**Background**

Small factories want one robot that takes parts of a few kilograms out of presses, moulding machines and machine tools, and sets them down beside or behind itself. They need a floor-mounted six-axis industrial robot arm. We plan 1,000 a year. The maker machines, hobs gears (it does not grind them), welds, bends sheet, paints and assembles. Foundries, forges, moulders, rubber shops, heat treaters, and drive and electronics suppliers are in easy reach.

**Goals**

- Payload 10 kg, gripper included.
- Reach 1,587 mm, from the first axis to the tool face.
- Speed, from base to tool: at least 170, 155, 200, 225, 240 and 300°/s.
- Travel: base 140° each way; shoulder 85° forward and 60° back; elbow 75° down and 65° up; forearm roll 160°, wrist bend 100° and tool 300° each way.
- Repeatability ±0.08 mm.
- Two-shift duty. Motors and lubrication points can be reached without dismantling the arm.

**Constraints**

- Mass at most 170 kg.
- Protection IP54: dust and splashed coolant.
- Tool face to ISO 9409-1-50-4-M6.
- Existing floor plates: eight M16 at (±129, ±170) and (±170, ±129) mm from the first axis, and four Ø10 dowels at (±150, ±150).
- The existing cabinet has six 220 V servo drives and 24 V brake outputs. Its power and signal cables must unplug at the robot.
- Air at up to 0.7 MPa, in a 6 mm hose, must be available at the elbow.
- Every axis holds its position when power is cut.
- Mechanical stops on the first three axes end an overrun at rated speed with full payload. Parts spent in doing so may be renewed.

The designer's answer:

**What 10 kg at 1,587 mm asks**

I set the shoulder 165 mm ahead of the first axis and 485 mm up. The upper arm is 650 mm long. The forearm's axis lies 165 mm above the elbow, the wrist bend 634.4 mm along it, and the tool face 117 mm further. Stretched out, elbow to wrist is √(634.4² + 165²) = 655.5 mm, so the reach is 165 + 650 + 655.5 + 117 = 1,587.5 mm.

The worst case for the shoulder (J2) is the level, stretched arm. The payload alone asks 98.1 N × 1.422 m = 140 N m. I estimate the links and their drives at another 270 N m. A kilogram more at the elbow costs 9.81 × 0.65 = 6.4 N m, so the links beyond the shoulder are aluminium.

**One arm beside the joints**

A forked upper arm would need a second bearing at shoulder and elbow, and one cheek would block the side from which their motors come out. I use a single hollow arm, bolted to the outputs of two reducers that face the same way. The links beyond it hang back over the shoulder, so the sideways moment on the J2 bearings is small: with the payload, about 35 kg × 9.81 × 0.11 m = 38 N m.

**A base that turns round its own wires**

With the J1 motor on the axis, the wires would swing round the outside through 330°. I move the motor 102 mm behind the axis and use a hollow cycloidal reducer. A 26-tooth pinion drives a 76-tooth gear, and with the reducer's 32.54 this makes 95 to 1. At 190°/s the 2 kW motor turns 3,010 rpm. The drive gives 450 N m rated and 1,225 N m peak. For an estimated 80 kg m² stretched out, that means full speed in 3.3 × 80 / 1,225 = 0.22 s.

Both gears are 42CrMo4, bought at 30 HRC and hobbed last on the finished bore. No quench follows, so the teeth need no grinding. Their 0.08 mm of backlash becomes 0.08 / (76 × 32.54) × 1,587 = 0.05 mm at full reach.

**Shoulder and elbow without a balancer**

A spring balancer would relieve J2, but adds a moving unit to seal and service. A larger reducer adds mass. A 105 to 1 cycloidal reducer rated 412 N m just carries the 410 N m, with 1,029 N m peak for acceleration, but that margin is too thin for a gripper. Its 2 kW motor could turn it at 173°/s, but the drive is set to 2,800 rpm at most, which is 160°/s, to spare the stop.

J3 needs about 136 N m, 76 of it from the payload. A 750 W motor and a 167 N m reducer, also 105 to 1, supply it. At 223°/s that motor turns 3,900 rpm of its permitted 5,000.

Six M14 screws hold the arm at J2. At 80 kN each, friction carries 6 × 80 kN × 0.12 × 45.4 mm = 2,600 N m. A bare screw head would press on the casting with 80 kN / 158 mm² = 510 MPa, far beyond cast aluminium. One hardened plate under each row of three spreads this to about 140 MPa.

**A slim wrist**

A J5 motor on its own axis would stand 98 mm out behind the reducer. I lay it back in the forearm, 133 mm away, and drive by belt. J4 also has a belt, which leaves its strain wave reducer's bore free for wires. The J6 motor sits inside the wrist and drives directly. All three reducers are 50 to 1.

The payload at the tool face asks 98.1 × 0.117 = 11.5 N m of J5, and the same of J4 when the wrist is bent sideways. They have 32.8 and 39 N m. J6 has 21 N m, enough for 10 kg hung 210 mm off its axis.

**Castings, bar, sheet and mouldings**

The base stands still, so it is grey iron. Turret, upper arm, elbow, forearm and wrist are A356, heat-treated to T6. All six are sand cast round cores: 1,000 a year suits patterns better than large steel dies, and cores give closed, hollow links. Walls need draft, and most seats carry 3 mm of stock. Paired seats are bored in one set-up, so that their axes agree.

A pilot centres each reducer. Where a pin enters a reducer it is a diamond pin, which clocks the joint without fighting the pilot. Round parts are turned from bar or tube. Panels and motor plates are laser-cut sheet. The covers from the turret up are ABS, injection moulded in two-plate tools; each screw sits in a notch open to the rim, so no slides are needed.

**Keeping coolant out**

Feet on the covers stand on metal and hold 1.5 mm foam at 1 mm. The connector and battery panels have nitrile gaskets. Under the turret, a 7 mm lip on the base stands in a groove, and the well behind it drains. Lip seals and O-rings keep the grease in.

**Ending an overrun**

Rigid stops would pass the whole blow to the reducers. At J2 and J3, hardened steel blocks sit in close slots whose walls take the force, and nylon plugs on the turning link crush against them. I count the load as centred 200 mm before the tool face.

At J2 the arm brings 208 J at 173°/s, the load's distance 28 J and the rotor about 50 J. The limit of 160°/s makes this 286 × (160 / 173)² = 245 J, and the arm's weight adds 72 J during the crush: 317 J. A plug 14 mm thick and 30 mm long would take about 270 J. A thicker one would press harder on lug and slot, so it is 38 mm long and takes 270 × 38 / 30 = 342 J, still with 26 kN. At 2.7 diameters it should squash and not fold, which the test must show.

At J3 the same items are 73, 26, 8 and 19 J: 126 J. A plug of 10 × 20 mm would take 90 J. One of 12 × 22 mm takes 90 × 1.2² × 1.1 = 143 J, with 13 × 1.2² = 18.7 kN. Its slot is 8 mm deep and bears 2.3 kN per millimetre of depth, where J2's bears 2.6 kN. The elbow's lower lug is bent the most, at up to 18.7 kN × 29.4 mm / 3,670 mm³ = 150 MPa, and its metal yields at 165 MPa.
 At J1 a soft S355 post bends at its 15 mm waist. The turning mass brings about 80 × 3.32² / 2 = 440 J, and the waist yields fully at 24 × 15² / 4 × 355 MPa = 479 N m, so it would bend some 53°. Whether it does so without tearing or letting the lug past has to be worked out. A rubber cap softens only a touch at jog speed.

**Wires that follow six axes**

Three bundles are tied in the base, lie there in loose loops, and rise through a fixed tube lined with acetal to a 38 mm bore. The wires for the elbow and beyond, with the air hose, run in a conduit through the upper arm. Those for J5 and J6 pass J4's bore, and those for J6 cross J5 in a rolling loop on a 50 mm drum. Two lever-locked sockets at the rear take the cabinet's cables. Two backup cells keep the encoders' turn counts, and can be changed one at a time.

**Assembly and service**

The J1 reducer goes onto the turret, and both go onto the base. The J1 motor, J2 reducer, upper arm, J2 motor, elbow and the complete forearm follow. Wiring, grease, stop blocks and covers come last. Each belt motor slides 4 mm on a slotted plate for tension. The grease plugs of J1 to J3 are reached from outside. A gauge pin at J1 and notches at the other seams set the zeros.

**Check against the brief**

- Payload 10 kg: missed at full stretch with a gripper of usual length. There J2's rating allows 10 kg with its centre up to 25 mm before the tool face, 9.5 kg at 100 mm and 8.9 kg at 200 mm. J2 needs a larger reducer of like ratio, rated at least a tenth above 270 + 98.1 × 1.622 = 429 N m because the 270 is estimated, and a turret and upper arm that fit it, at some cost in mass. At 200 mm J3 carries 60 + 98.1 × 0.966 = 155 of its 167 N m, and J5 98.1 × 0.317 = 31 of its 32.8 N m before the wrist's own weight: both are to be checked with weighed links.
- Reach: met, 1,587 mm. The elbow's 75° limit is 0.4° short of straight, which costs less than 0.1 mm.
- Speeds: met, 190, 160, 223, 254, 270 and 342°/s.
- Travel: met, ±165°; 95° forward and 70° back; 85° down and 75° up; ±180°, ±115° and ±360°.
- Repeatability: to be tested.
- Mass: met as drawn, 152 kg. It is 161 kg if the larger J2 reducer weighs twice the present 9.3 kg, and must be summed again with the changed turret and upper arm.
- IP54: to be tested. The hood's screws are the likeliest way in for water.
- Tool face, floor pattern, supply and air: met. The encoder voltage at the far end is to be measured.
- Holding without power: to be tested. Every motor has a spring brake; J2's must hold 429 / 105 = 4.1 N m, and J4 and J5 are held through their belts.
- Stops: not shown yet, and all three to be tested. The bend of J1's post must be worked out, and the post reshaped if it would tear or let the lug past. J3's plug takes 143 J against 126 J, but J2's only 342 J against 317 J, 8 % more on estimated masses. J2's sum must be repeated with weighed links; if they are heavier, J2 is slowed toward 155°/s, which leaves 245 × (155 / 160)² + 72 = 302 J. Both blocks are struck beyond the ends of their slots, so the pressure on the walls there must be calculated, and the slots deepened if the castings would give way. After a full-speed hit the spent parts are renewed, and the turret, the upper arm, the elbow's lugs and the J1, J2 and J3 reducers are inspected.
- Two-shift duty: access met for J1 to J5. The J6 motor comes out with its reducer, and reaching its plugs inside the wrist is to be tested, as is the life of the wires, the belts and the larger J2 reducer. That of the other reducers and the J1 gears is to be calculated for the duty cycle. The J5 loop bends to 25 mm, the drum's radius, and the cover leaves no room for a larger drum. Its data pair is therefore 3.2 mm thick, for which 24 mm is usual; one of 3.5 mm would want 26. The outer conduit's bend is missed: about 82 mm where 99 is usual. It needs longer loops, laid out for 99 mm over the whole travel.

**Open points**

The model that follows doesn't have these changes yet:

- Release waits for the J2 reducer with its seats in turret and upper arm, and for the outer conduit. It also waits for the sums on the stops and on the life of reducers and gears.

design.py (build123d, millimetres) builds the pieces and their assembly, and ends with product, the parts list, where each made piece names the folder of its shop programs. Its other words: bodies: what moves as one, the first standing still; joins: how the copies of a body hold; joints: a tree, each at 0 in the pose drawn; couples: gears, screws, belts and cables; order: each copy with the way it comes from, and how far; show: about six seconds of the product at work; stands: false if it is held, hung or bolted down; mounted: what a wall, door or bench holds; yearly: how many are made in a year; spec: the ratings, loads, sizes and flows of such a product; drives: what moves each axis; tools: tool points with their payload; harnesses: wires and cables with their ends, holds and runs, cut to length. Part 1 of 5:

FILE: design.py
"""Six-axis industrial robot arm: 10 kg payload, 1587 mm reach, 152 kg."""
import math
from bisect import bisect
from functools import cache
from itertools import accumulate
from typing import NamedTuple

from build123d import *


# ---------------------------------------------------------------- axes and pose
J2_X, J2_Z = 165, 485  # shoulder, from J1 and from the floor
ARM_L = 650  # J2 to J3
J4_Z = 165  # J3 to the forearm's axis
FOREARM_L = 634.4  # J3 to J5, along the forearm
FLANGE_X = 117  # J5 to the tool face
POSE = {"J1": 0, "J2": -29, "J3": -1, "J4": 0, "J5": -35, "J6": 0}  # from upper arm upright and forearm level; + leans forward
LIMITS = {"J1": (-165, 165), "J2": (-70, 95), "J3": (-75, 85), "J4": (-180, 180), "J5": (-115, 115), "J6": (-360, 360)}

# ---------------------------------------------------------------- shop sizes
DRAFT = 1.5  # degrees, on lofted walls
TAPER = 0.02  # draft of straight walls, 1 in 50
STOCK = 3  # left on cast faces for machining
LEAD = 0.5  # lead-in chamfers
FUNNEL = 1.5  # length of the 30 degree lead-in that an O-ring passes
FIT = 0.03  # what a spigot is under its bore
DOWEL_PRESS = 0.012  # what a dowel is over the hole that it is pressed into, m6
DIAMOND_FLANK = 30  # degrees at which the flanks of a diamond pin run from its lands
PITCH = {3: 0.5, 4: 0.7, 5: 0.8, 6: 1, 8: 1.25, 10: 1.5, 12: 1.75, 14: 2}  # ISO 261, coarse
CLEAR = {3: 3.4, 4: 4.5, 5: 5.5, 6: 6.6, 8: 9, 10: 11, 14: 15.5, 16: 17.5}  # ISO 273, medium
HEAD = {3: (5.5, 2.5), 4: (7, 3), 5: (8.5, 4), 6: (10, 5), 8: (13, 6), 10: (16, 8), 14: (21, 12)}  # ISO 4762: head, key
ZERO_NOTCH = 5  # width and depth; with an axis at 0, a gauge blade enters the notches on both sides of its seam

# ---------------------------------------------------------------- base
FOOT_HALF, FOOT_CORNER, FOOT_START, FOOT_WAIST = 199, 55, 105, 167  # plate, corner chamfer, where a foot begins, middle of a hollow side
FOOT_T, FOOT_RELIEF, BASE_PARTING = 20, 5, 18
FLOOR_BOLT, FLOOR_DOWEL = (129, 170), 150
CONE_R, CONE_Z, DRUM_R, BASE_H = 157, 145, 139, 200
LIP_D, LIP_H, LIP_GAP = 260, 7, 1.5  # labyrinth under the turret
ZERO_LUG, ZERO_PIN_X, ZERO_PIN_D = (153, 20, 14), 146, 6  # reach, width and height of the lug; a gauge pin through it zeroes J1
WELL_DRAIN, DECK_PORT, DECK_OUTLET_Y = (20, 154), (-10, 136, 139), 31  # water leaves the well, and old grease the reducer, on the left
BASE_WALL = 14
BOX_X, BOX_HALF, BOX_TOP = -287, 100, 178
BOX_Z = (FOOT_T + BOX_TOP) / 2
BOX_WINDOW, BOX_PANEL = (164, 122), (2 * BOX_HALF - 4, BOX_TOP - FOOT_T - 4)
TYPE_PLATE, TYPE_PLATE_X = (92, 76, 1), -218  # on the right side of the box
HATCH_X, HATCH_Y, HATCH_WINDOW, HATCH = -222, 101, (80, 100), (104, 124)  # battery hatch
DECK_Z, DECK_UNDER = 150, 128  # seat of the J1 reducer and the face under it
PANEL_T, PANEL_R = 4, 6
PANEL_GASKET, COVER_GASKET = (1, 0.8), (1.5, 1)  # rubber under the panels, foam under the covers: as cut, as squeezed
FLOOR_COVER, FLOOR_GASKET_W = (312, 1.5, 8), 16  # closes the base from below: diameter, sheet, height of its seat
SOCKET_YS, SOCKET_FLANGE, SOCKET_CUTOUT, SOCKET_HOLES = (56, 4), (43, 113), (35, 86), (32, 103)  # power and signal; rectangular connector size 16B
BOARD, BOARD_T, BOARD_HOLES, BOARD_Y, BOARD_DZ, STANDOFF = (54, 96), 1.6, (46, 88), -49, 10, 10
AIR_INLET, EARTH_STUD = (-62, -50), (-34, -50)  # on the connector panel
BOND_X, BOND_YS = -50, range(47, 84, 12)  # the star point of the earth leads: four screws to each side, on the bare underside of the deck
CELL_D, CELL_L = 26.2, 50  # IEC size C
CELL_PAD, CELL_LIFT = (40, 48, 3), 2  # foam under the cells, and what is left of it when squeezed
STRAP_T, STRAP_W, STRAP_L, STRAP_HOLES, STRAP_HOLE_D = 1.5, 30, 90, 78, 4  # battery clamp
TIE_T, TIE_R, TIE_W, TIE_DROP = 2, 2, 80, 54  # cable bracket: sheet, inner radius, width, height
TIE_X, TIE_FOOT, TIE_SHELF, TIE_PITCH = -87, 17, 56, 26  # its screws, the way to its web, its shelf, and from bundle to bundle
TIE_ROWS, TIE_SLOT, TIE_BRIDGE = (20, 46), (7, 4), 12  # each bundle has two ties, through closed slots: their way from the web, a slot, the bridge between two

# ---------------------------------------------------------------- turret
RING_R, RING_Z, BRIM_R, BRIM_Z, BRIM_T, BRIM_TAP_ANGLE = 139, 201, 157, 247, 19, -14
BARREL_R, BARREL_END, SEAM = 102, 110, -94  # SEAM: the y at which turret and elbow meet the upper arm
TURRET_WALL = 8
# the neck, upward: z, rear x, front x, half width, fullness
NECK = [(262, -33, 153, 110, 2.5), (290, -33, 153, 96, 2.8), (330, -32, 163, 89, 3), (365, -27, 186, 87, 3.2), (400, -14, 212, 87, 3.5), (470, 26, 225, 85, 3.5), (545, 96, 215, 76, 3.5)]
NECK_ROOM = [(269, -25, 144, 94, 2.6), (290, -25, 145, 87, 2.8), (330, -24, 154, 81, 3), (365, -19, 176, 79, 3.2), (400, -5, 202, 79, 3.5), (470, 36, 215, 77, 3.5), (520, 82, 208, 72, 3.5)]
# a gusset on its right side, upward: z, from x, to x, y of its crest
GUSSET = [(283, 47, 85, -111.5), (356, 52, 74, -84)]
TURRET_PORT = (12, -138, 330)  # seat of the conduit flange
GLAND_X, GLAND_Y, GLAND_ZS = 12, 100, (316, 350)  # of the J1 motor's two cables
EYEBOLT = (90, -20, 582)  # seat of a lifting eye DIN 580 M12, over the middle of the folded robot's mass
J1_MOTOR_Z, J2_MOTOR_Y = 290, -45  # motor seats
GEAR_ROOM_D, GEAR_ROOM_Z, GEAR_BOSS = 164, 255, (92, 278)  # the boss holds the centre gear's bearing and the lip seal
HOOD_R, HOOD_W, HOOD_ANGLE, HOOD_SPAN, HOOD_Y = 134, 58, -123, 32, 90  # the hood lies on an arc about J2
HOOD_CUT = (HOOD_R + 7, HOOD_SPAN + 12)  # radius and span of the cut that faces its pad, and runs off both ends
J2_STOP_ANGLE, J2_STOP_R, J2_STOP_Y, J2_STOP_SINK = -36, 102, -53, 10
TURRET_BAR = (48, 332)  # cast bar that the J1 and J2 cables are tied to
MODULE, PINION_TEETH, WHEEL_TEETH, BACKLASH = 2, 26, 76, 0.04  # each gear has half of the backlash
WHEEL_W, WHEEL_BORE, WHEEL_Z, WHEEL_WEB = 16, 70, 233, 9.5
PINION_W, PINION_L, PINION_HUB = 18, 52, 38
J1_MOTOR_X = -MODULE * (PINION_TEETH + WHEEL_TEETH) / 2
TUBE_D, TUBE_BORE, TUBE_L, TUBE_FLANGE, TUBE_FLANGE_T = 50, 44, 152, 78, 5  # J1 cable tube
LINER_BORE, LINER_L, LINER_LIP = 38, (TUBE_L + TUBE_FLANGE_T - 1) / 2, 3  # a plastic liner is pressed into each end
LINER_D, LINER_NECK, LINER_BARB = TUBE_BORE + 0.1, 3, 0.3  # behind a neck under its lip, a barb snaps into the tube
BARB_GROOVE = (LINER_NECK - 0.2, 4, TUBE_BORE + 1)  # in each end of the tube: from the end, width, diameter
STOP_W, STOP_T, STOP_PITCH, STOP_TAIL, STOP_NOSE = 20, 18, 22, 11, 56  # blocks at J2 and J3, each sunk in a close slot
STOP_STEP, STOP_SINK, STOP_PAD_W = (40, 2), (14, 4), 46  # where the nose begins and how far it stands off the turning link; counterbores; the cast pad round the slot
J1_LUG_W = 24
J1_STOP, J1_STOP_FOOT, J1_STOP_X, J1_STOP_Z, J1_STOP_SINK = (24, 72, 61), 17, -156, 167, 13  # a post whose foot is sunk in a close pocket
J1_STOP_PAD = 26  # the iron under that pocket
J1_STOP_WAIST, J1_STOP_FILLET = 15, 6  # its soft waist takes an overrun by bending, and the post is renewed after it
J1_BUFFER, BUFFER_SKIN = (J1_STOP[0], 36, 12, 3), 2  # rubber cap: section and length of the steel in it, rubber on each struck side
# Nylon plugs take an overrun by being upset, and are renewed after it: at half length J2's have taken 342 J with 26 kN, J3's 143 J with 19 kN.
BUFFERS, BUFFER_STEM, OVERRUN = {"J2": (14, 38), "J3": (12, 22)}, (6, 10), 2  # diameter and length; degrees beyond the limits at which they are met

# ---------------------------------------------------------------- upper arm
HUB_R, TOP_R = 102, 78
ARM_BACK_R, ARM_FRONT_R = 1130, -555  # the bow: a convex back and a concave front
ARM_FACE, ARM_INNER, ARM_PARTING, ARM_CREASE, ARM_OUTER = -95, -111, -116, -203, -215
ARM_WALL = 6
LOW_POCKET, TOP_POCKET = (81, (-47, 85), 42), (54, (-41, 575), 28)  # radius at the hub, centre and radius of the narrow end
LOW_FLOOR, LOW_BOSS, TOP_FLOOR, TOP_BOSS = -164, -174, -162, -168
ARM_BOSSES = [(x, z) for z in (169, 503) for x in (-26, -81)]
CLAMP_X, CLAMP_ZS, CLAMP, CLAMP_PITCH = -51, (134, 538), (72, 34, 14), 60  # conduit clamps
CONDUIT_D, CONDUIT_BORE = 28.5, 21
BUFFER_X, LUG_T, LUG_RIM = 49, 32, 2  # where a buffer meets the block; the cast lug behind it: thickness, and what stands over the buffer
J2_ZERO, J3_ZERO, J4_ZERO, J6_ZERO = (100.5, 144), (77.5, 180), (62, 0), 67.5  # radius and angle of the zeroing notches
LOAD_PLATES = {"J2": (28, 5), "J3": (20, 4)}  # width and thickness of the hardened plate under each row of output screws
J3_STOP, J3_STOP_SINK, ARM_FRONT_TAP_Y = (84, -136, -12), 8, -167

# ---------------------------------------------------------------- elbow
ELBOW_R, ELBOW_END_R, ELBOW_END = 78, 74.5, 86
J3_CAP_LIP, J3_CAP_BOSS = 4, (12, 15)  # the lip under the cap's gasket; width and depth of the boss at each screw
HEAD_REAR, HEAD_FRONT = -104, 102
# the head, forward: x, bottom z, top z, half width, fullness
ELBOW_HEAD = [(-110, 40, 238, 72, 4.2), (-92, 39, 239, 72, 4.2), (-40, 14, 247, 75, 3.5), (15, 4, 251, 75, 3), (44, 22, 248, 73, 2.6), (66, 68, 242, 70, 2.2), (82, 93, 235, 66, 2.1), (107, 101, 229, 64, 2)]
ELBOW_ROOM = [(-90, 44, 234, 67, 4.2), (-40, 25, 242, 70, 3.5), (15, 23, 246, 70, 3), (38, 33, 243, 68, 2.6), (55, 63, 239, 66, 2.4), (72, 94, 231, 60, 2.2)]
ELBOW_PORT = (-17, -92, 178)
# the slanting flat that leads from its boss to the nose, forward: x, from z, to z, y of its crest
ELBOW_FACET = [(-17, 142, 214, -90), (22, 154, 210, -90), (82, 184, 202, -55)]
FACET_ROOM = [(-17, 160, 196, -76), (24, 158, 202, -80), (66, 180, 199, -56)]  # the core follows it
ELBOW_BAR = (-55, 150)  # cast bar that the wrist's wires are tied to
ELBOW_EARTH, ELBOW_EARTH_STOCK = (-80, 53, 155), 2  # pad of the elbow's two earth screws, and what is milled off it
HEAD_BOSSES = [(16, 32, 260), (76, 27, 247)]  # x, y to each side, top
J3_MOTOR_Y, J4_SEAT_X, J4_MOTOR_X = -55, 88, 24
PORT_D, PORT_T, PORT_PCD, PORT_THREAD, PORT_PITCH = 90, 6, 76, 32, 1.5

# ---------------------------------------------------------------- forearm and wrist
HUB_D, HUB_X, HUB_T, HUB_SPIGOT = 128, 103, 14, 72
FOREARM_X = HUB_X + HUB_T
CUFF_R, CUFF_END, CUFF_SEAT, CUFF_PCD = 63, 146, 139, 108
SHANK_R, RIB_R, RIBS = 40, 46.5, 6
# the shank, forward: x, y from, y to, half height, fullness
SHANK = [(150, -40, 40, 40, 2), (285, -40, 40, 40, 2), (345, -49, 47, 45, 2.3), (400, -69, 63, 52, 3.2), (445, -79, 71, 54, 4.2), (505, -80, 72, 55, 6)]
SHANK_ROOM = [(125, -35, 35, 35, 2), (285, -35, 35, 35, 2), (345, -44, 42, 40, 2.3), (400, -61, 57, 47, 3.2), (445, -61, 64, 49, 4.2), (550, -58, 66, 50, 6)]
CHEEK_R, CHEEK_NOSE, CHEEK_WAIST, CHEEK_TAIL, CHEEK_RIM = 56, 638, 500, 405, 12
FORK_HALF, CABLE_SIDE, FORK_GAP, FORK_ROOT = 85, 77, 49, 556  # FORK_HALF: on the belt's side
CHEEK_SCREWS = [(687.5, 0, 0), *[(x, s * z, s * a) for x, z, a in ((607, 49.5, 90), (508, 49.5, 90), (436, 35, 122)) for s in (1, -1)]]
FOREARM_BAR = (392, -12)  # cast bar that the wrist's wires are tied to
LEDGE_X, LEDGE_Y, LEDGE_W, CLIP_Z = 505, 73, 14, 37  # under the cable cover: it carries the clip and the guide of the J5 loop, and two earth screws
GUIDE_R, GUIDE_T, GUIDE_H, GUIDE_START, GUIDE_TONGUE = 41.8, 1.6, 10.4, 517, 16  # the tray in which the J5 loop rolls: half width, floor, height, rear edge, tongue
GUIDE_WALL, GUIDE_LANE = 1.2, 6.6  # its walls, and the lane of the strand that lies still
GLIDE_TAPE = (160, 78, 0.25)  # in the cable cover, over that loop
J5_MOTOR_Y, TRUNNION_Y = -68, 58
WRIST_R, WRIST_REAR, WRIST_FRONT, WRIST_HUB_R, WRIST_HALF = 43, -61, 46, 39, 47
ADAPTER_T, PILOT = 18, 2  # PILOT: how deep a reducer's output enters its link
ADAPTER_SPIGOT, ADAPTER_GROOVE = (80, 7), (2, 2, 1.15)  # diameter and length; O-ring groove: from its end, width, depth
TOOL_D, TOOL_T, TOOL_RECESS, TOOL_PCD = 63, 16, (31.5, 6), 50  # ISO 9409-1-50-4-M6; the recess is H7
TRUNNION_D, TRUNNION_BORE, TRUNNION_FLANGE, TRUNNION_T, TRUNNION_PCD = 66, 44, 84, 5, 75
BEARING, GEAR_BEARING = (50, 65, 7), (60, 78, 10)  # 61810 at J5, 61812 over the centre gear
BEARING_FLOAT = 1  # room on each side of the J5 bearing's outer ring
REEL_D, REEL_BORE, REEL_Y, REEL_L, REEL_FLANGE = 42, 38, 33, 49, (60, 4.5)  # J5 cable tube: it turns with the wrist
WINDER_D, WINDER_L = 50, 18  # the drum on its end, onto which the J6 leads wind
REEL_WINDOW_Y, REEL_TIE_Y, REEL_TIE_ANGLE = 68, 79.3, -40  # floor of the window in both; where the leads are tied to them, with J5 at 0
SLEEVE_D, SLEEVE_BORE, SLEEVE_L = 26, 22, 82  # J4 cable tube
PLATE_T, PLATE_SLIDE = 4, 4  # slotted motor plates
J4_PLATE, J4_SLOTS = (-31, 35, 92), [(x, y) for x in (4, 26) for y in (-39, 39)]  # from, to, width; x points to the driven pulley
J5_PLATE, J5_SLOTS = (-47, 47, 64), [(x, y) for x in (-38, 38) for y in (-24, 24)]
BELT_PITCH, BELT_W, BELT_BACK, BELT_LAND = 3, 8, 0.8, 0.38  # HTD 3M
BELT_TOOTH = [(0.35, 1.12), (0.78, 0.6), (0.92, 0)]  # half a tooth: along the belt, below the land
J4_BELT, J5_BELT = (89, 34, 48), (117, 24, 32)  # teeth of belt, motor pulley and driven pulley
GROOVE_W, GROOVE_DEPTH, TIP_R = 1.95, 1.28, 0.3
PULLEY_HUB, PULLEY_FLANGE, PULLEY_FACE = 7.5, 1.2, 10.3
J4_PULLEY_FACE, J4_PULLEY_HUB, J4_PULLEY_L = 8.6, 50, 14.5
COVER_WALL, COVER_SEAT, COVER_FOOT, GASKET_W, INLAY_T = 2.5, 3, 6.8, 14, 1
J6_RING, J6_SPIGOT_GAP = 53, 0.2  # bore of the two O-rings that close the J6 grease room; room under the reducer's spigot
SEALS = {"J1": (50, 72, 8), "J2": (35, 52, 7), "J3": (30, 47, 7)}  # DIN 3760 A
CORD, THIN_CORD = 2, 1.5  # O-rings


# ---------------------------------------------------------------- bought drives
class Motor(NamedTuple):
    name: str
    frame: float
    corner: float
    pcd: float
    screw: int
    pilot: tuple  # diameter, height
    flange: float
    shaft: tuple  # diameter, length
    key: tuple  # width, length; DIN 6885 A
    lengths: tuple  # stator, brake, encoder
    sockets: float  # behind the flange face
    grams: tuple  # stator, rotor, brake, encoder


class Cycloidal(NamedTuple):
    name: str
    od: float
    pcd: float
    count: int
    screw: int
    body: float
    output: float
    flange: tuple  # from, to, measured from the output face
    length: float
    bolts: list
    bolt: int
    hub: float  # of the input gear or sleeve
    grams: tuple  # case, carrier, input, one main bearing, and at J1 the input's bearing


class StrainWave(NamedTuple):
    name: str
    od: float
    flange: float
    pcd: float
    count: int
    screw: int
    body: float
    depth: float  # body behind the flange
    height: float  # output face before the flange's back
    output: float
    out_pcd: float
    out_count: int
    out_screw: int
    hub: float
    grams: tuple  # housing, output, input, bearing


class Gland(NamedTuple):
    thread: int
    stub: float
    across: float
    length: float
    cable: float
    conduit: float = 0


def circle_of(pcd, count, start=0.0):
    """Points evenly round a bolt circle."""
    return [(pcd / 2 * math.cos(a), pcd / 2 * math.sin(a)) for a in (math.radians(start + 360 * k / count) for k in range(count))]


def grid(xs, ys):
    return [(x, y) for x in xs for y in ys]


def corners(size):
    return grid((-size[0] / 2, size[0] / 2), (-size[1] / 2, size[1] / 2))


SERVO = "AC servo motor 220 V {}, 3000 rpm, with shaft seal, 24 V spring brake and 17-bit absolute encoder"
MOTOR_2000 = Motor(SERVO.format("2 kW, 6.4 N m, 9 A, frame 130"), 130, 162, 145, 8, (110, 5), 12, (22, 55), (6, 32), (135, 45, 30), 100, (5400, 2100, 1300, 300))
MOTOR_750 = Motor(SERVO.format("750 W, 2.39 N m, 4.2 A, frame 80") + ", 5000 rpm at most", 80, 100, 90, 6, (70, 3), 8, (19, 35), (6, 20), (108, 22, 16), 98, (1850, 650, 550, 150))
MOTOR_400 = Motor(SERVO.format("400 W, 1.27 N m, 2.6 A, frame 60"), 60, 77, 70, 4, (50, 3), 6, (14, 30), (5, 16), (74, 30, 20), 62, (950, 320, 330, 100))
MOTOR_200 = Motor(SERVO.format("200 W, 0.64 N m, 1.5 A, frame 60"), 60, 77, 70, 4, (50, 3), 6, (11, 30), (4, 16), (54, 27, 17), 46, (600, 200, 310, 90))
RV_J1 = Cycloidal("hollow cycloidal reducer 50C, 32.54 to 1, 490 N m", 222, 204, 8, 10, 182, 150, (29, 51), 68, circle_of(118, 9), 10, 70, (6300, 6200, 1080, 440, 140))
RV_J2 = Cycloidal("cycloidal reducer 40E with input gear, 105 to 1, 412 N m", 190, 175, 16, 8, 160, 135, (29, 51), 65, grid((-39, 39), (-29, 0, 29)), 14, 35, (3600, 4600, 320, 390))
RV_J3 = Cycloidal("cycloidal reducer 20E with input gear, 105 to 1, 167 N m", 145, 133, 16, 6, 121, 100, (28, 48), 62, grid((-27, 27), (-20, 0, 20)), 10, 30, (1600, 2350, 250, 250))
WAVE_J4 = StrainWave("strain wave reducer, sealed hollow-shaft unit 25, 50 to 1, 39 N m", 115, 9, 102, 12, 4, 90, 27.5, 21, 76, 57, 12, 4, 35, (1200, 340, 145, 110))
WAVE_J5 = StrainWave("strain wave reducer, sealed high-torque unit 20 with input shaft, 50 to 1, 33 N m", 95, 8, 84, 12, 3, 74, 14, 19, 62, 46, 8, 4, 10, (610, 255, 25, 90))
# The J6 unit is ordered with a bolt circle whose screw heads pass the tool flange's recess. It is greased for life when it is fitted.
WAVE_J6 = StrainWave("strain wave reducer, high-torque unit 17 with output seal and open input, 50 to 1, 21 N m", 79, 8, 70, 8, 4, 61, 4, 39, 42, 22, 6, 5, 20, (450, 110, 60, 58))
SLEEVE_PCD, WAVE_BORE, WAVE_END, WAVE_END_D, WAVE_END_PCD = 86, 29, 33.5, 42, 35.5  # input ends of the J1 and J4 reducers
ENCODER_D, PAIR_D = 4.4, 3.2  # an encoder's cable, and the thinner data pair that crosses J5
J1_BUNDLE_D, J1_CONDUIT = 6, (7, 10.2)  # the J1 motor's six wires; bore and outside of their conduit
GLANDS = [Gland(20, 9, 25, 26, J1_BUNDLE_D, J1_CONDUIT[1]), Gland(12, 8, 15, 21, ENCODER_D)]


# ---------------------------------------------------------------- frames of the links

def up(z, x=0, y=0):
    return Plane((x, y, z), x_dir=(1, 0, 0), z_dir=(0, 0, 1))


def down(z, x=0, y=0):
    return Plane((x, y, z), x_dir=(1, 0, 0), z_dir=(0, 0, -1))


def right(y, x=0, z=0):
    return Plane((x, y, z), x_dir=(1, 0, 0), z_dir=(0, -1, 0))


def left(y, x=0, z=0):
    return Plane((x, y, z), x_dir=(1, 0, 0), z_dir=(0, 1, 0))


def front(x, y=0, z=0):
    return Plane((x, y, z), x_dir=(0, 1, 0), z_dir=(1, 0, 0))


def rear(x, y=0, z=0):
    return Plane((x, y, z), x_dir=(0, -1, 0), z_dir=(-1, 0, 0))


def spun(plane, angle):
    """The plane turned about its own normal."""
    return Plane(plane.location * Rot(0, 0, angle))


def radial(angle, r, y, x=0, z=0):
    """A plane that looks away from an axis along y, at an angle above +x; its own x points to -y."""
    way = Vector(math.cos(math.radians(angle)), 0, math.sin(math.radians(angle)))
    return Plane(Vector(x, y, z) + way * r, x_dir=(0, -1, 0), z_dir=way)


def pitch_radius(teeth):
    return teeth * BELT_PITCH / (2 * math.pi)


def centres(belt):
    """The distance between the pulleys at which a belt is taut."""
    free = BELT_PITCH * (belt[0] - (belt[1] + belt[2]) / 2)
    return (free + math.sqrt(free ** 2 - 8 * (pitch_radius(belt[2]) - pitch_radius(belt[1])) ** 2)) / 4


BASE = Location()
TURRET = Rot(0, 0, POSE["J1"])
ARM = TURRET * Pos(J2_X, 0, J2_Z) * Rot(0, POSE["J2"], 0)
ELBOW = ARM * Pos(0, 0, ARM_L) * Rot(0, POSE["J3"], 0)
FOREARM = ELBOW * Pos(0, 0, J4_Z) * Rot(POSE["J4"], 0, 0)
WRIST = FOREARM * Pos(FOREARM_L, 0, 0) * Rot(0, POSE["J5"], 0)
TOOL = WRIST * Rot(POSE["J6"], 0, 0)
J4_MOTOR_Z = J4_Z - centres(J4_BELT)
J5_MOTOR_X = FOREARM_L - centres(J5_BELT)


# ---------------------------------------------------------------- shapes that recur

def ring(profile, at=Plane.XY, arc=360):
    """A closed profile of (radius, height) turned about the normal of a plane."""
    return at * Solid.revolve(Face(Wire.make_polygon([(r, 0, z) for r, z in profile])), arc, Axis.Z)


def turned(profile, at=Plane.XY):
    """The same, solid to the axis."""
    return ring([(0, profile[0][1]), *profile, (0, profile[-1][1])], at)


def rod(d, start, end, at=Plane.XY):
    return Solid.make_cylinder(d / 2, end - start, at.offset(start))


def boss(d, length, at):
    """A cast boss whose top lies on the plane; it widens with its draft toward the root."""
    return turned([(d / 2 + TAPER * length, -length), (d / 2, 0)], at)


def stack(outline, levels, at=Plane.XY):
    """A solid through one outline at several (height, inset): drafted walls and chamfers."""
    return Solid.make_loft([at.offset(z) * outline(inset) for z, inset in levels], ruled=True)


def oblong(w, h, r, x=0, y=0):
    """Outline of a rectangle with round corners, as a function of its inset."""
    def outline(inset=0.0):
        face = Face.make_rect(w - 2 * inset, h - 2 * inset, Plane((x, y, 0)))
        return face.fillet_2d(max(r - inset, 0.2), face.vertices()).outer_wire()
    return outline


def disc(r):
    return lambda inset=0.0: Wire.make_circle(r - inset)


def link(a, ra, b, rb, r_left, r_right):
    """Two circles joined by two tangent arcs; a negative radius makes that side hollow."""
    a, b = Vector(*a), Vector(*b)
    span, along = (b - a).length, (b - a).normalized()
    sides = []
    for r, side in ((r_left, 1), (r_right, -1)):
        p, q = abs(r - ra), abs(r - rb)
        t = (p * p - q * q + span * span) / (2 * span)
        centre = a + along * t - Vector(-along.Y, along.X) * side * math.copysign(math.sqrt(p * p - t * t), r)
        sides.append([centre + (v - centre).normalized() * abs(r) for v in (a, (a + b) / 2, b)])
    one, other = sides
    arcs = (other, (other[2], b + along * rb, one[2]), one[::-1], (one[0], a - along * ra, other[0]))
    return Wire([Edge.make_three_point_arc(*arc) for arc in arcs])


def remove(*solids):
    add(list(solids), mode=Mode.SUBTRACT)


def ridge(rows, point, depth, spread):
    """A rib on a casting's right side, through rows (along, from, to, y of its crest). Its flanks spread as they go in; point gives (x, z) of (along, across)."""
    sections = [[(point(along, across), y) for across, y in ((low, crest), (high, crest), (high + spread, crest + depth), (low - spread, crest + depth))] for along, low, high, crest in rows]
    return Solid.make_loft([Wire.make_polygon([(x, y, z) for (x, z), y in corners_]) for corners_ in sections], ruled=True)


def blend(solid, radius):
    """Adds a solid, with a fillet where it meets the part."""
    add(solid)
    fillet(edges(Select.NEW), radius)


# ---------------------------------------------------------------- sculpted bodies

def section(x, y0, y1, half, n, slope=0.0):
    """The outline across X at x: y0 to y1 long in the parting plane, half to each side of it. n: 2 an ellipse, 6 nearly square. Both sides lean in by slope, the draft."""
    y, long, edges = (y0 + y1) / 2, (y1 - y0) / 2, []
    for high in (half, -half):
        lean = slope * half
        turns = [k * math.pi / 400 for k in range(401)]
        rise = [abs(math.sin(t)) ** (2 / n) if 0 < k < 400 else 0 for k, t in enumerate(turns)]
        fine = [Vector(x, y + (long - lean * r) * math.copysign(abs(math.cos(t)) ** (2 / n), math.cos(t)), high * r) for t, r in zip(turns, rise)]
        run = [0, *accumulate((b - a).length for a, b in zip(fine, fine[1:]))]
        spots = [(bisect(run, s := run[-1] * k / 12) - 1, s) for k in range(1, 12)]
        points = [fine[0], *(fine[i] + (fine[i + 1] - fine[i]) * ((s - run[i]) / (run[i + 1] - run[i])) for i, s in spots), fine[-1]]
        ways = [Vector(0, -lean, way * high).normalized() * (run[-1] / 12) for way in (1, -1)]
        edges.append(Edge.make_spline(points, ways, parameters=list(range(13)), scale=False))
    return Wire(edges)


def even(rows, count=16):
    """Rows at even steps, on curves that pass through the given ones and never overshoot them."""
    steps = [math.hypot(b[0] - a[0], max(abs(v - u) for u, v in zip(a[1:4], b[1:4]))) for a, b in zip(rows, rows[1:])]
    rates = [[(v - u) / h for u, v in zip(a, b)] for a, b, h in zip(rows, rows[1:], steps)]
    slopes = [rates[0], *([2 * p * q / (p + q) if p * q > 0 else 0 for p, q in zip(a, b)] for a, b in zip(rates, rates[1:])), rates[-1]]
    out = []
    for i in range(count):
        s, k = i * sum(steps) / (count - 1), 0
        while k < len(steps) - 1 and s > steps[k]:
            s, k = s - steps[k], k + 1
        t, h = s / steps[k], steps[k]
        out.append([(1 + 2 * t) * (1 - t) ** 2 * a + t * (1 - t) ** 2 * h * p + t * t * (3 - 2 * t) * b + t * t * (t - 1) * h * q
                    for a, b, p, q in zip(rows[k], rows[k + 1], slopes[k], slopes[k + 1])])
    return out


def body(rows, at, draft=DRAFT):
    """A smooth solid along the X of the plane at, through rows (x, y0, y1, half, n); that plane is its parting."""
    return Solid.make_loft([at * section(*row, math.tan(math.radians(draft))) for row in even(rows)])


# ---------------------------------------------------------------- machined features; each lies on a plane whose normal points out of the metal

class Bore(NamedTuple):
    """Steps in line, each (diameter, depth), with LEAD as a third figure on a seat. A depth of 0 is a faced ring or spot face."""
    at: Plane
    steps: list
    clear: float = 2 * STOCK

    def solids(self):
        profile, top = [], self.clear
        for d, depth, *lead in self.steps:
            mouth = min(top, 0)
            if lead and top > 0:
                profile.append((d / 2 + LEAD, top))
            profile += [(d / 2 + LEAD, mouth), (d / 2, mouth - LEAD)] if lead else [(d / 2, top)]
            profile.append((d / 2, -depth))
            top = -depth
        return [turned(profile, self.at)]


class Flat(NamedTuple):
    """A milled face, or the floor of a pocket."""
    at: Plane
    outline: Wire
    clear: float = 2 * STOCK

    def solids(self):
        return [self.at * Solid.extrude(Face(self.outline), (0, 0, self.clear))]


class Holes(NamedTuple):
    """Drilled holes; sink is a counterbore (diameter, depth)."""
    at: Plane
    points: list
    d: float
    depth: float
    sink: tuple = ()

    def solids(self):
        mouth = [(self.sink[0] / 2, 1), (self.sink[0] / 2, -self.sink[1]), (self.d / 2, -self.sink[1])] if self.sink else [(self.d / 2, 1)]
        return [place * turned([*mouth, (self.d / 2, -self.depth)]) for place in seats(self)]


class Taps(NamedTuple):
    """Tapped holes. Blind ones are drilled three pitches deeper than their thread, or as deep as the passage behind them."""
    at: Plane
    points: list
    d: float
    depth: float
    through: bool = False
    fine: float = 0
    passage: float = 0

    @property
    def pitch(self):
        return self.fine or PITCH[self.d]

    @property
    def drilled(self):
        return self.passage or self.depth + 3 * self.pitch

    def solids(self):
        core = (self.d - self.pitch) / 2
        profile = [(self.d / 2, 1), (self.d / 2, -self.depth)] + ([] if self.through else [(core, -self.depth), (core, -self.drilled)])
        point = [(0.1, -self.passage - 0.6 * core)] if self.passage else []
        return [place * turned(profile + point) for place in seats(self)]


class Reamed(NamedTuple):
    """Holes reamed H7. In a blind one the drill goes 1 mm further."""
    at: Plane
    points: list
    d: float
    depth: float
    through: bool = False

    def solids(self):
        r = self.d / 2
        profile = [(r, 1), (r, -self.depth)] + ([] if self.through else [(r - 0.1, -self.depth), (r - 0.1, -self.depth - 1)])
        return [place * turned(profile) for place in seats(self)]


class Groove(NamedTuple):
    """A ring milled between two diameters."""
    at: Plane
    inner: float
    outer: float
    depth: float

    def solids(self):
        return [ring([(self.inner / 2, 1), (self.outer / 2, 1), (self.outer / 2, -self.depth), (self.inner / 2, -self.depth)], self.at)]


class Funnel(NamedTuple):
    """The lead-in of a bore that an O-ring is pushed into."""
    at: Plane
    d: float

    def solids(self):
        flare = FUNNEL * math.tan(math.radians(30))
        return [turned([(self.d / 2 + flare, 0), (self.d / 2 - flare, -2 * FUNNEL)], self.at)]


class Notch(NamedTuple):
    """A zeroing notch: a slot that ends round at radius r, and runs out through the rim at an angle."""
    at: Plane
    r: float
    angle: float
    depth: float = ZERO_NOTCH

    def solids(self):
        with BuildSketch(spun(self.at, self.angle).offset(1), mode=Mode.PRIVATE) as slot:
            with Locations((self.r + ZERO_NOTCH / 2, 0)):
                SlotCenterToCenter(ZERO_NOTCH, ZERO_NOTCH)
        return [Solid.extrude(slot.sketch.face(), self.at.z_dir * (-self.depth - 1))]


class Dowel(NamedTuple):
    """A pin that clocks a bolted joint: half of it lies on each side of the joint's face."""
    d: int
    length: int
    r: float
    angle: float
    land: float = 0  # width of the two lands of a diamond pin; a parallel pin has none

    def place(self, face):
        return spun(face, self.angle).location * Pos(self.r, 0)

    def under(self, face):
        return Reamed(Plane(self.place(face)), [(0, 0)], self.d, self.length / 2)

    def over(self, face):
        return Reamed(Plane(self.place(face) * Rot(180, 0, 0)), [(0, 0)], self.d, self.length / 2 + 1)

    def through(self, face, depth):
        return self.under(face)._replace(depth=depth, through=True)


# A dowel that enters a reducer is a diamond pin, pressed in with the line through its lands square to the radius: the pilot alone centres the joint.
DOWELS = {"J1": Dowel(8, 20, 59, 20, land=1.6), "J2": Dowel(8, 20, 52, 65, land=1.6), "J3": Dowel(6, 16, 37, 62, land=1.2),
          "Hub": Dowel(5, 16, 54, 180), "Wrist": Dowel(3, 10, 35, 12), "Flange": Dowel(3, 10, 14, -30, land=0.8)}


def seats(holes, lift=0.0):
    """A place over each hole of a pattern."""
    return [holes.at.location * Pos(x, y, lift) for x, y, *_ in holes.points]


def machine(*features):
    for feature in features:
        remove(*feature.solids())


def grease_port(at, passage, points=((0, 0),)):
    return Taps(at, points, 10, 11, fine=1, passage=passage)  # for a plug DIN 908 M10x1


# ---------------------------------------------------------------- moulded covers

class Cover(NamedTuple):
    outline: object
    levels: list  # (height, inset)
    screws: list  # x, y, and the angle at which the screw's notch opens


def cheek_outline(inset=0.0):
    r = CHEEK_R - inset
    return Wire([Edge.make_line((CHEEK_WAIST, -r), (CHEEK_NOSE, -r)),
                 Edge.make_three_point_arc((CHEEK_NOSE, -r), (CHEEK_NOSE + r, 0), (CHEEK_NOSE, r)),
                 Edge.make_line((CHEEK_NOSE, r), (CHEEK_WAIST, r)),
                 Edge.make_ellipse(CHEEK_WAIST - CHEEK_TAIL - inset, r, Plane((CHEEK_WAIST, 0, 0)), 90, 270)])


def hood_outline(inset=0.0, radius=HOOD_R, span=HOOD_SPAN):
    """A kidney about the origin, lying across +x."""
    half, end = HOOD_W / 2 - inset, span / 2
    at = lambda r, angle, aside=0: Vector(r, aside).rotate(Axis.Z, angle)
    arcs = []
    for side in (1, -1):
        nose = [at(radius + side * x, side * end, side * y) for x, y in circle_of(2 * half, 8)]
        arcs += [[at(radius + side * half, side * angle) for angle in (-end, 0, end)], nose[:3], nose[2:5]]
    return Wire([Edge.make_three_point_arc(*arc) for arc in arcs])


def head_outline(inset=0.0):
    """The elbow's rear face: across, and upward from J3."""
    _, low, high, half, n = ELBOW_HEAD[0]
    return section(0, low + inset, high - inset, half - inset, n, math.tan(math.radians(DRAFT))).rotate(Axis.Y, 90)


def rim_screws(r, count, start=0):
    return [(x, y, math.degrees(math.atan2(y, x))) for x, y in circle_of(2 * r, count, start)]


HOOD_SCREWS = [(x + dx, y + dy, angle) for side in (0, 1, -1) for x, y in circle_of(2 * HOOD_R, 1, side * HOOD_SPAN / 2)
               for dx, dy, angle in rim_screws(HOOD_W / 2 - 6, 1, side * 130)]
J2_CAP = Cover(disc(BARREL_R - 1), [(0, 0), (60, 2), (67, 5), (70, 11)], rim_screws(BARREL_R - 6.5, 4))
J3_CAP = Cover(disc(ELBOW_END_R - 0.5), [(0, 0), (11, 0.6), (16, 3), (18, 8)], rim_screws(ELBOW_END_R - 6.5, 4))
HOOD = Cover(hood_outline, [(0, 0), (74, 2), (80, 6)], HOOD_SCREWS)
ELBOW_COVER = Cover(head_outline, [(0, 0.5), (18, 1.5), (26, 9)], [(0, 232, 90), (0, 46, -90), *[(s * 65, z, 90 - s * 90) for s in (1, -1) for z in (92, 186)]])
BELT_COVER = Cover(cheek_outline, [(0, 0.5), (7, 1), (12, 5), (18, 14)], CHEEK_SCREWS)
CABLE_COVER = Cover(cheek_outline, [(0, 1), (3.5, 1.2), (10, 14)], CHEEK_SCREWS)
INLAY_INSET = 18
AIR_OUTLET, AIR_HOLE = (-26, 196), 14.5  # in the elbow cover


def notches(cover, grow, floor):
    """The recess for each screw head, open toward the rim."""
    top, half = cover.levels[-1][0] + 1, 4.2 + grow
    slot = stack(oblong(30, 2 * half, half - 0.2, 15 - half), [(floor, 0), (top, -TAPER * (top - floor))])
    return [Pos(x, y) * Rot(0, 0, angle) * slot for x, y, angle in cover.screws]


def cover_skin(cover):
    with BuildPart() as skin:
        add(stack(cover.outline, cover.levels))
        remove(*notches(cover, 0, COVER_SEAT))
        if cover is BELT_COVER:  # bed of the inlay
            top = cover.levels[-1][0]
            remove(stack(cheek_outline, [(top - INLAY_T / 2, INLAY_INSET - 0.3), (top + 1, INLAY_INSET - 0.5)]))
    return skin.part


def cover_room(cover):
    (_, rim), *shoulder, (top, crown) = cover.levels
    levels = [(-1, rim + COVER_WALL - 0.1), *[(z - 0.5 * COVER_WALL, inset + COVER_WALL) for z, inset in shoulder], (top - COVER_WALL, crown + 0.5 * COVER_WALL)]
    with BuildPart() as room:
        add(stack(cover.outline, levels))
        remove(*notches(cover, COVER_WALL, -2))
    return room.part


def feet(cover, grow=0.0):
    """Under each screw a foot stands on the casting, and sets the gasket's squeeze."""
    half = COVER_FOOT / 2 + grow
    foot = stack(oblong(30, 2 * half, half - 0.2, 15 - half), [(-1, 0), (COVER_SEAT, 0)])
    return [Pos(x, y) * Rot(0, 0, angle) * foot for x, y, angle in cover.screws]


def gasket_room(cover):
    with BuildPart() as room:
        add(stack(cover.outline, [(0, -1), (COVER_GASKET[1], -1)]))
        remove(*feet(cover))
    return room.part


def cover_holes(cover):
    holes = Holes(up(COVER_SEAT), cover.screws, CLEAR[4], COVER_SEAT + 1).solids()
    if cover is ELBOW_COVER:
        holes += Holes(up(cover.levels[-1][0]), [AIR_OUTLET], AIR_HOLE, COVER_WALL + 1).solids()
    return holes


def moulded(cover):
    with BuildPart() as shell:
        add(cover_skin(cover))
        remove(cover_room(cover))
        remove(gasket_room(cover))
        remove(*cover_holes(cover))
    return shell.part


def make_j2_cap():
    return moulded(J2_CAP)


def make_j3_cap():
    return moulded(J3_CAP)


def make_plug_hood():
    return moulded(HOOD)


def make_elbow_cover():
    return moulded(ELBOW_COVER)


def make_belt_cover():
    return moulded(BELT_COVER)


def make_cable_cover():
    return moulded(CABLE_COVER)


def cover_gasket(cover):
    with BuildPart() as gasket:
        extrude(Face(cover.outline(cover.levels[0][1]), [cover.outline(GASKET_W)]), COVER_GASKET[0], dir=(0, 0, 1))
        remove(*feet(cover, 0.2))
    return gasket.part


def make_j2_cap_gasket():
    return cover_gasket(J2_CAP)


def make_j3_cap_gasket():
    return cover_gasket(J3_CAP)


def make_hood_gasket():
    return cover_gasket(HOOD)


def make_elbow_gasket():
    return cover_gasket(ELBOW_COVER)


def make_cheek_gasket():
    return cover_gasket(CABLE_COVER)


def make_cover_inlay():
    with BuildPart() as inlay:
        extrude(Face(cheek_outline(INLAY_INSET)), INLAY_T, dir=(0, 0, 1))
    return inlay.part


# ---------------------------------------------------------------- base: grey iron, parted near the top of the foot plate

QUARTERS = [Rot(0, 0, 90 * k) for k in range(4)]
BASE_SOLE = Flat(down(0), oblong(2 * FOOT_HALF + 4, 2 * FOOT_HALF + 4, 5)())
FLOOR_HOLES = Holes(down(0), corners((2 * FLOOR_BOLT[0], 2 * FLOOR_BOLT[1])) + corners((2 * FLOOR_BOLT[1], 2 * FLOOR_BOLT[0])), CLEAR[16], FOOT_T + 1)
FLOOR_DOWELS = Reamed(down(0), corners((2 * FLOOR_DOWEL, 2 * FLOOR_DOWEL)), 10, FOOT_T + 1, through=True)
FLOOR_SEAT = Bore(down(FLOOR_COVER[2]), [(FLOOR_COVER[0] + 2, 0)], FLOOR_COVER[2])

FLOOR_TAPS = Taps(FLOOR_SEAT.at, circle_of(FLOOR_COVER[0] - 12, 8, 22.5), 4, 9)
BASE_RIM = Bore(up(BASE_H + LIP_H), [(2 * DRUM_R + 4, 0)])
BASE_SHOULDER = Groove(BASE_RIM.at, LIP_D, 2 * ZERO_LUG[0] + 6, LIP_H)
DECK_SEAT = Bore(up(DECK_Z + 4), [(RV_J1.output + 26, 0), (RV_J1.output, 4, LEAD), (TUBE_D, DECK_Z - DECK_UNDER + 5, LEAD)])
DECK_BACK, DECK_FUNNEL = Bore(down(DECK_UNDER), [(216, 0)]), Funnel(down(DECK_UNDER), TUBE_D)
DECK_DOWEL = DOWELS["J1"].under(up(DECK_Z))
DECK_PORT_FACE = Bore(left(DECK_PORT[1], DECK_PORT[0], DECK_PORT[2]), [(24, 0)], 3 * STOCK)
DECK_PORT_TAP = Taps(DECK_PORT_FACE.at, [(0, 0)], 14, 14, fine=1.5, passage=DECK_PORT[1] - DECK_OUTLET_Y)
DECK_OUTLET = Holes(up(DECK_Z), [(DECK_PORT[0], DECK_OUTLET_Y)], 8, DECK_Z - DECK_PORT[2])
WELL_HOLE = Holes(left(DRUM_R, *WELL_DRAIN), [(0, 0)], 8, 32)
BASE_ZERO = Reamed(up(BASE_H), [(ZERO_PIN_X, 0)], ZERO_PIN_D, ZERO_LUG[2] + 1, through=True)
DECK_HOLES = Holes(down(DECK_UNDER), RV_J1.bolts, CLEAR[RV_J1.bolt], DECK_Z - DECK_UNDER + 8)
TUBE_TAPS = Taps(down(DECK_UNDER), circle_of(66, 4, 45), 5, 10)
TIE_TAPS = Taps(down(DECK_UNDER, TIE_X), grid((0,), (-20, 20)), 5, 11)
BOND_TAPS = Taps(down(DECK_UNDER, BOND_X), grid((0,), [side * y for side in (-1, 1) for y in BOND_YS[::side]]), 4, 10)
J1_STOP_SEAT = Flat(up(J1_STOP_Z, J1_STOP_X), oblong(J1_STOP[0] + 0.1, J1_STOP[1] + 0.1, 5.5)(), J1_STOP_SINK + 1)
J1_STOP_TAPS = Taps(up(J1_STOP_Z, J1_STOP_X), grid((0,), (-28, 28)), 8, 16)
BOX_FACE = Flat(rear(BOX_X, 0, BOX_Z), oblong(2 * BOX_HALF + 14, BOX_TOP - FOOT_T + 8, 2)(), 8)
BOX_TAPS = Taps(BOX_FACE.at, grid((-90, 90), (-67, 0, 67)), 5, 10)
BOX_SIDE = Plane((TYPE_PLATE_X, TAPER * (BOX_Z - BASE_PARTING) - BOX_HALF, BOX_Z), x_dir=(1, 0, 0), z_dir=(0, -1, TAPER))
HATCH_FACE = Flat(left(HATCH_Y, HATCH_X, BOX_Z), oblong(HATCH[0] + 14, HATCH[1] + 10, 10.5)())
HATCH_TAPS = Taps(HATCH_FACE.at, corners((HATCH[0] - 14, HATCH[1] - 14)), 4, 9)


def foot_outline(inset):
    edge, corner = FOOT_HALF - inset, FOOT_HALF - FOOT_CORNER - 0.4 * inset
    quarter = [Edge.make_three_point_arc((edge, -FOOT_START), (FOOT_WAIST - inset, 0), (edge, FOOT_START)),
               *Wire.make_polygon([(edge, FOOT_START), (edge, corner), (corner, edge), (FOOT_START, edge)], close=False).edges()]
    return Wire([turn * e for turn in QUARTERS for e in quarter])


def sole_outline(inset):
    edge, corner, start = FOOT_HALF - inset, FOOT_HALF - FOOT_CORNER - 0.4 * inset, FOOT_START + inset
    return Wire.make_polygon([(edge, start), (edge, corner), (corner, edge), (start, edge), (start, start + 20), (start + 20, start)])


@cache
def base_casting():
    box_h, box_l = BOX_TOP - BASE_PARTING, -BOX_X + 2 * STOCK - 60
    with BuildPart() as base:
        add(stack(foot_outline, [(FOOT_RELIEF, 0.5), (BASE_PARTING, 0), (FOOT_T, 1.2)]))
        add([turn * stack(sole_outline, [(-STOCK, 1.3), (FOOT_RELIEF + 1, 1)]) for turn in QUARTERS])
        add(turned([(CONE_R + 6, FOOT_T - 1), (CONE_R + 1.5, FOOT_T + 2), (CONE_R - 0.5, FOOT_T + 7), (DRUM_R, CONE_Z), (DRUM_R - 1.3, BASE_H + LIP_H + STOCK)]))
        add(stack(oblong(24, ZERO_LUG[1], 4, ZERO_LUG[0] - 12), [(-ZERO_LUG[2], 0), (STOCK, 0.4)], up(BASE_H)))
        # connector box, with pads for the hatch and the stop
        add(stack(oblong(box_l, 2 * BOX_HALF, 9, -60 - box_l / 2), [(0, 0), (box_h - 5, TAPER * (box_h - 5)), (box_h - 1.5, 4.5), (box_h, 8)], up(BASE_PARTING)))
        add(stack(oblong(*HATCH, 7), [(-8, -3), (STOCK, -2)], HATCH_FACE.at))
        add(stack(oblong(J1_STOP[0] + 28, J1_STOP[1] + 24, 6, 8), [(0, -0.5), (J1_STOP_SINK, 0)], J1_STOP_SEAT.at))
        # well of the reducer
        well = DRUM_R - BASE_WALL - 2
        remove(turned([(84, DECK_Z + 4 + STOCK), (87, DECK_Z + 2), (well - 5, DECK_Z + 2), (well - 1.5, DECK_Z + 6), (well, BASE_H + LIP_H + 6)]))
    return base.part


@cache
def base_core():
    inner = DRUM_R - BASE_WALL
    with BuildPart() as core:
        add(stack(oblong(-BOX_X - 76, 2 * (BOX_HALF - BASE_WALL), 8, (BOX_X - 44) / 2), [(FOOT_T + 10, 0), (BOX_TOP - 12, 2.5)]))
        remove(rod(210, DECK_UNDER - STOCK, BASE_H))
        remove(rod(2 * DRUM_R + 2, CONE_Z - 12, BASE_H), stack(oblong(60, J1_STOP[1] + 18, 6, J1_STOP_X + 10), [(J1_STOP_Z - J1_STOP_PAD, 0), (BASE_H, -1)]))
        add(turned([(CONE_R - BASE_WALL - 1, -STOCK), (CONE_R - BASE_WALL, FOOT_T), (inner + 1, CONE_Z - 7), (inner - 4, CONE_Z - 2),
                    (112, CONE_Z - 2), (104, DECK_UNDER - STOCK)]))
        remove(rod(26, -46, 0, DECK_PORT_FACE.at))  # rib round the grease outlet
        add(stack(oblong(*BOX_WINDOW, 10), [(-20, 0), (8, 0)], BOX_FACE.at))
        add(stack(oblong(*HATCH_WINDOW, 10), [(-22, 0), (8, 0)], HATCH_FACE.at))
    return core.part


def make_base():
    with BuildPart() as base:
        add(base_casting())
        remove(base_core())
        machine(BASE_SOLE, FLOOR_HOLES, FLOOR_DOWELS, FLOOR_SEAT, FLOOR_TAPS, DECK_BACK, DECK_FUNNEL, DECK_HOLES, TUBE_TAPS, TIE_TAPS, BOND_TAPS)
        machine(BASE_RIM, BASE_SHOULDER, BASE_ZERO, DECK_SEAT, DECK_DOWEL, DECK_OUTLET, J1_STOP_SEAT, J1_STOP_TAPS)
        machine(BOX_FACE, BOX_TAPS, HATCH_FACE, HATCH_TAPS, DECK_PORT_FACE, DECK_PORT_TAP, WELL_HOLE)
    return base.part


# ---------------------------------------------------------------- turret: aluminium, parted on y = 0

def case_seat(rv, at, face_d, seal, through):
    """Where a solid-shaft cycloidal reducer sits: face, spigot bore, relief, lip seal, and the way for the input gear, on which the motor's seat is centred."""
    spigot = rv.length - rv.flange[1] + 0.2
    return Bore(at, [(face_d, 0), (rv.body, spigot, LEAD), (rv.output + 4, spigot + 3), (seal[1], spigot + 3 + seal[2], LEAD), (seal[0] + 8, through, LEAD)])


def motor_seat(motor, at):
    return Bore(at, [(motor.corner + 1, 0), (motor.pilot[0], motor.pilot[1] + 1, LEAD)])


def motor_taps(motor, at, depth, through=False):
    return Taps(at, circle_of(motor.pcd, 4, 45), motor.screw, depth, through)


def stop_slot(at, depth):
    """Its walls take the blow on a stop block; the screws only hold the block in."""
    start, end = -STOP_TAIL - 1, STOP_STEP[0] + 10
    return Flat(at, oblong(end - start, STOP_W + 0.1, 5.5, (start + end) / 2)(), depth + 1)


def lug_faces(joint, block):
    """Where a joint's two buffers stand on its turning link, so that each meets one side of the block's nose squarely. z points to the block, x away from the axis."""
    faces, across = [], -block.x_dir.Y
    for limit, side in zip(LIMITS[joint], (-1, 1)):
        met = Plane(Rot(0, -limit - side * OVERRUN, 0) * block.location)
        middle = met.from_local_coords((BUFFER_X, -side * across * (STOP_W / 2 + BUFFERS[joint][1]), (STOP_STEP[1] + STOP_T) / 2))
        faces.append(Plane(middle, x_dir=met.z_dir, z_dir=met.y_dir * side * across))
    return faces


def lug(joint, face, levels):
    """The cast buttress behind a buffer, through levels of (y, inset)."""
    top, back = BUFFERS[joint][0] / 2 + LUG_RIM, face.y_dir.Y
    shape = Wire.make_polygon([(x, back * y) for x, y in ((top, 0), (top, LUG_T / 3), (-LUG_T / 2, LUG_T), (-2.5 * LUG_T, LUG_T), (-2.5 * LUG_T, 0))])
    at = Plane((face.origin.X, 0, face.origin.Z), x_dir=face.x_dir, z_dir=(0, 1, 0))
    return stack(lambda inset: shape.offset_2d(-3, Kind.INTERSECTION).offset_2d(3 - inset), levels, at)


def buffer_seat(face, draw):
    """The hole for a buffer's stem, square to the lug's drafted face. draw: the way along y in which the lug narrows."""
    return Reamed(Plane(face.origin, x_dir=face.x_dir, z_dir=face.z_dir + Vector(0, draw * TAPER, 0)), [(0, 0)], BUFFER_STEM[0], BUFFER_STEM[1] + 2)


def port_seat(at):
    """Face, bore and threads for a conduit flange."""
    return Bore(at, [(PORT_D + 6, 0), (44, 16, LEAD)]), Taps(at, circle_of(PORT_PCD, 4, 45), 4, 9)


GEAR_BEARING_TOP = GEAR_ROOM_Z + GEAR_BEARING[2]
J1_SEAT = Bore(down(RING_Z), [(2 * BRIM_R + 12, 0), (RV_J1.body, RV_J1.length - RV_J1.flange[1] + 0.2, LEAD), (GEAR_ROOM_D, GEAR_ROOM_Z - RING_Z),
                              (GEAR_BEARING[1], GEAR_BEARING_TOP - RING_Z + 0.1, LEAD), (SEALS["J1"][1], GEAR_BEARING_TOP - RING_Z + 1 + SEALS["J1"][2], LEAD), (TUBE_D + 4, 86)])
LIP_GROOVE = Groove(J1_SEAT.at, LIP_D - 22, LIP_D + 2 * LIP_GAP, LIP_H + 1)
TURRET_ZERO = Reamed(J1_SEAT.at, BASE_ZERO.points, ZERO_PIN_D, 12)
LUG_GROOVE = Notch(J1_SEAT.at, BRIM_R, 0, 24)  # up the front of the stop lug: the mark to jog J1 to
J1_CASE_TAPS = Taps(J1_SEAT.at, circle_of(RV_J1.pcd, RV_J1.count, 180 / RV_J1.count), RV_J1.screw, 21)
J1_MOTOR_FACE = Flat(up(J1_MOTOR_Z, J1_MOTOR_X), oblong(MOTOR_2000.frame + 22, MOTOR_2000.frame + 12, 10.5, -10)())
J1_MOTOR_BORE = Bore(spun(J1_MOTOR_FACE.at, 90), [(MOTOR_2000.pilot[0], 6, LEAD), (62, 63)])
J1_SCREW_ROOM = Holes(J1_MOTOR_FACE.at.offset(-63), [(0, 0)], 14, 5)
J1_MOTOR_TAPS = motor_taps(MOTOR_2000, J1_MOTOR_FACE.at, 16)
J2_SEAT = case_seat(RV_J2, spun(right(SEAM, J2_X, J2_Z), J2_STOP_ANGLE), 2 * BARREL_R + 4, SEALS["J2"], J2_MOTOR_Y - SEAM + STOCK + 1)
J2_CASE_TAPS = Taps(J2_SEAT.at, circle_of(RV_J2.pcd, RV_J2.count, 180 / RV_J2.count), RV_J2.screw, 16)
TURRET_NOTCH = Notch(right(SEAM, J2_X, J2_Z), *J2_ZERO)
J2_MOTOR_SEAT = motor_seat(MOTOR_2000, spun(left(J2_MOTOR_Y, J2_X, J2_Z), -HOOD_ANGLE))
J2_MOTOR_TAPS = motor_taps(MOTOR_2000, J2_MOTOR_SEAT.at, 16)
J2_CAP_FACE = Bore(left(BARREL_END, J2_X, J2_Z), [(2 * BARREL_R + 4, 0), (178, 18)])
J2_CAP_TAPS = Taps(J2_CAP_FACE.at, J2_CAP.screws, 4, 9)
HOOD_FACE = Flat(spun(left(HOOD_Y, J2_X, J2_Z), -HOOD_ANGLE), hood_outline(-8, *HOOD_CUT))
HOOD_TAPS = Taps(HOOD_FACE.at, HOOD.screws, 4, 9)
TURRET_EARTH_TAP = Taps(Plane(spun(HOOD_FACE.at, -HOOD_SPAN / 2 - 2).location * Pos(HOOD_R, 0)), [(0, 0)], 4, 9)  # on a lug under the hood
GLAND_FACES = [Bore(left(GLAND_Y, GLAND_X, z), [(gland.thread + 20, 0)]) for gland, z in zip(GLANDS, GLAND_ZS)]
GLAND_TAPS = [Taps(face.at, [(0, 0)], gland.thread, 14, through=True, fine=1.5) for gland, face in zip(GLANDS, GLAND_FACES)]
TURRET_PORT_SEAT, TURRET_PORT_TAPS = port_seat(right(TURRET_PORT[1], TURRET_PORT[0], TURRET_PORT[2]))
LIFTING_TAP = Taps(right(-90, 128, 351), [(0, 0)], 10, 15)  # takes the transport bracket
BRIM_TAP = Taps(Plane(Rot(0, 0, BRIM_TAP_ANGLE) * front(BRIM_R, 0, BRIM_Z + BRIM_T / 2).location), [(0, 0)], 6, 9)
EYEBOLT_FACE = Bore(up(EYEBOLT[2], *EYEBOLT[:2]), [(62, 0)])
EYEBOLT_TAP = Taps(EYEBOLT_FACE.at, [(0, 0)], 12, 22)
J2_STOP_FLAT = stop_slot(radial(J2_STOP_ANGLE, J2_STOP_R, J2_STOP_Y, J2_X, J2_Z), J2_STOP_SINK)
J2_STOP_TAPS = Taps(J2_STOP_FLAT.at, grid((0, STOP_PITCH), (0,)), 8, 18)
J1_GREASE_FACE = Flat(front(BRIM_R + 1, 0, BRIM_Z + 7), oblong(60, 78, 2, 0, -24)())
J1_GREASE = grease_port(J1_GREASE_FACE.at, BRIM_R - GEAR_ROOM_D / 2 + 8)
J1_VENT_FACE = Flat(rear(J1_MOTOR_X - MOTOR_2000.frame / 2 - 1, 0, BRIM_Z + 13), oblong(120, 84, 2, 0, -30)())
J1_VENT = grease_port(J1_VENT_FACE.at, 38)
J2_VENT_FACE = Flat(radial(J2_STOP_ANGLE + 162, BARREL_R - 1, -73.5, J2_X, J2_Z), oblong(50, 70, 2, 14)())
J2_VENT = grease_port(J2_VENT_FACE.at, 40)
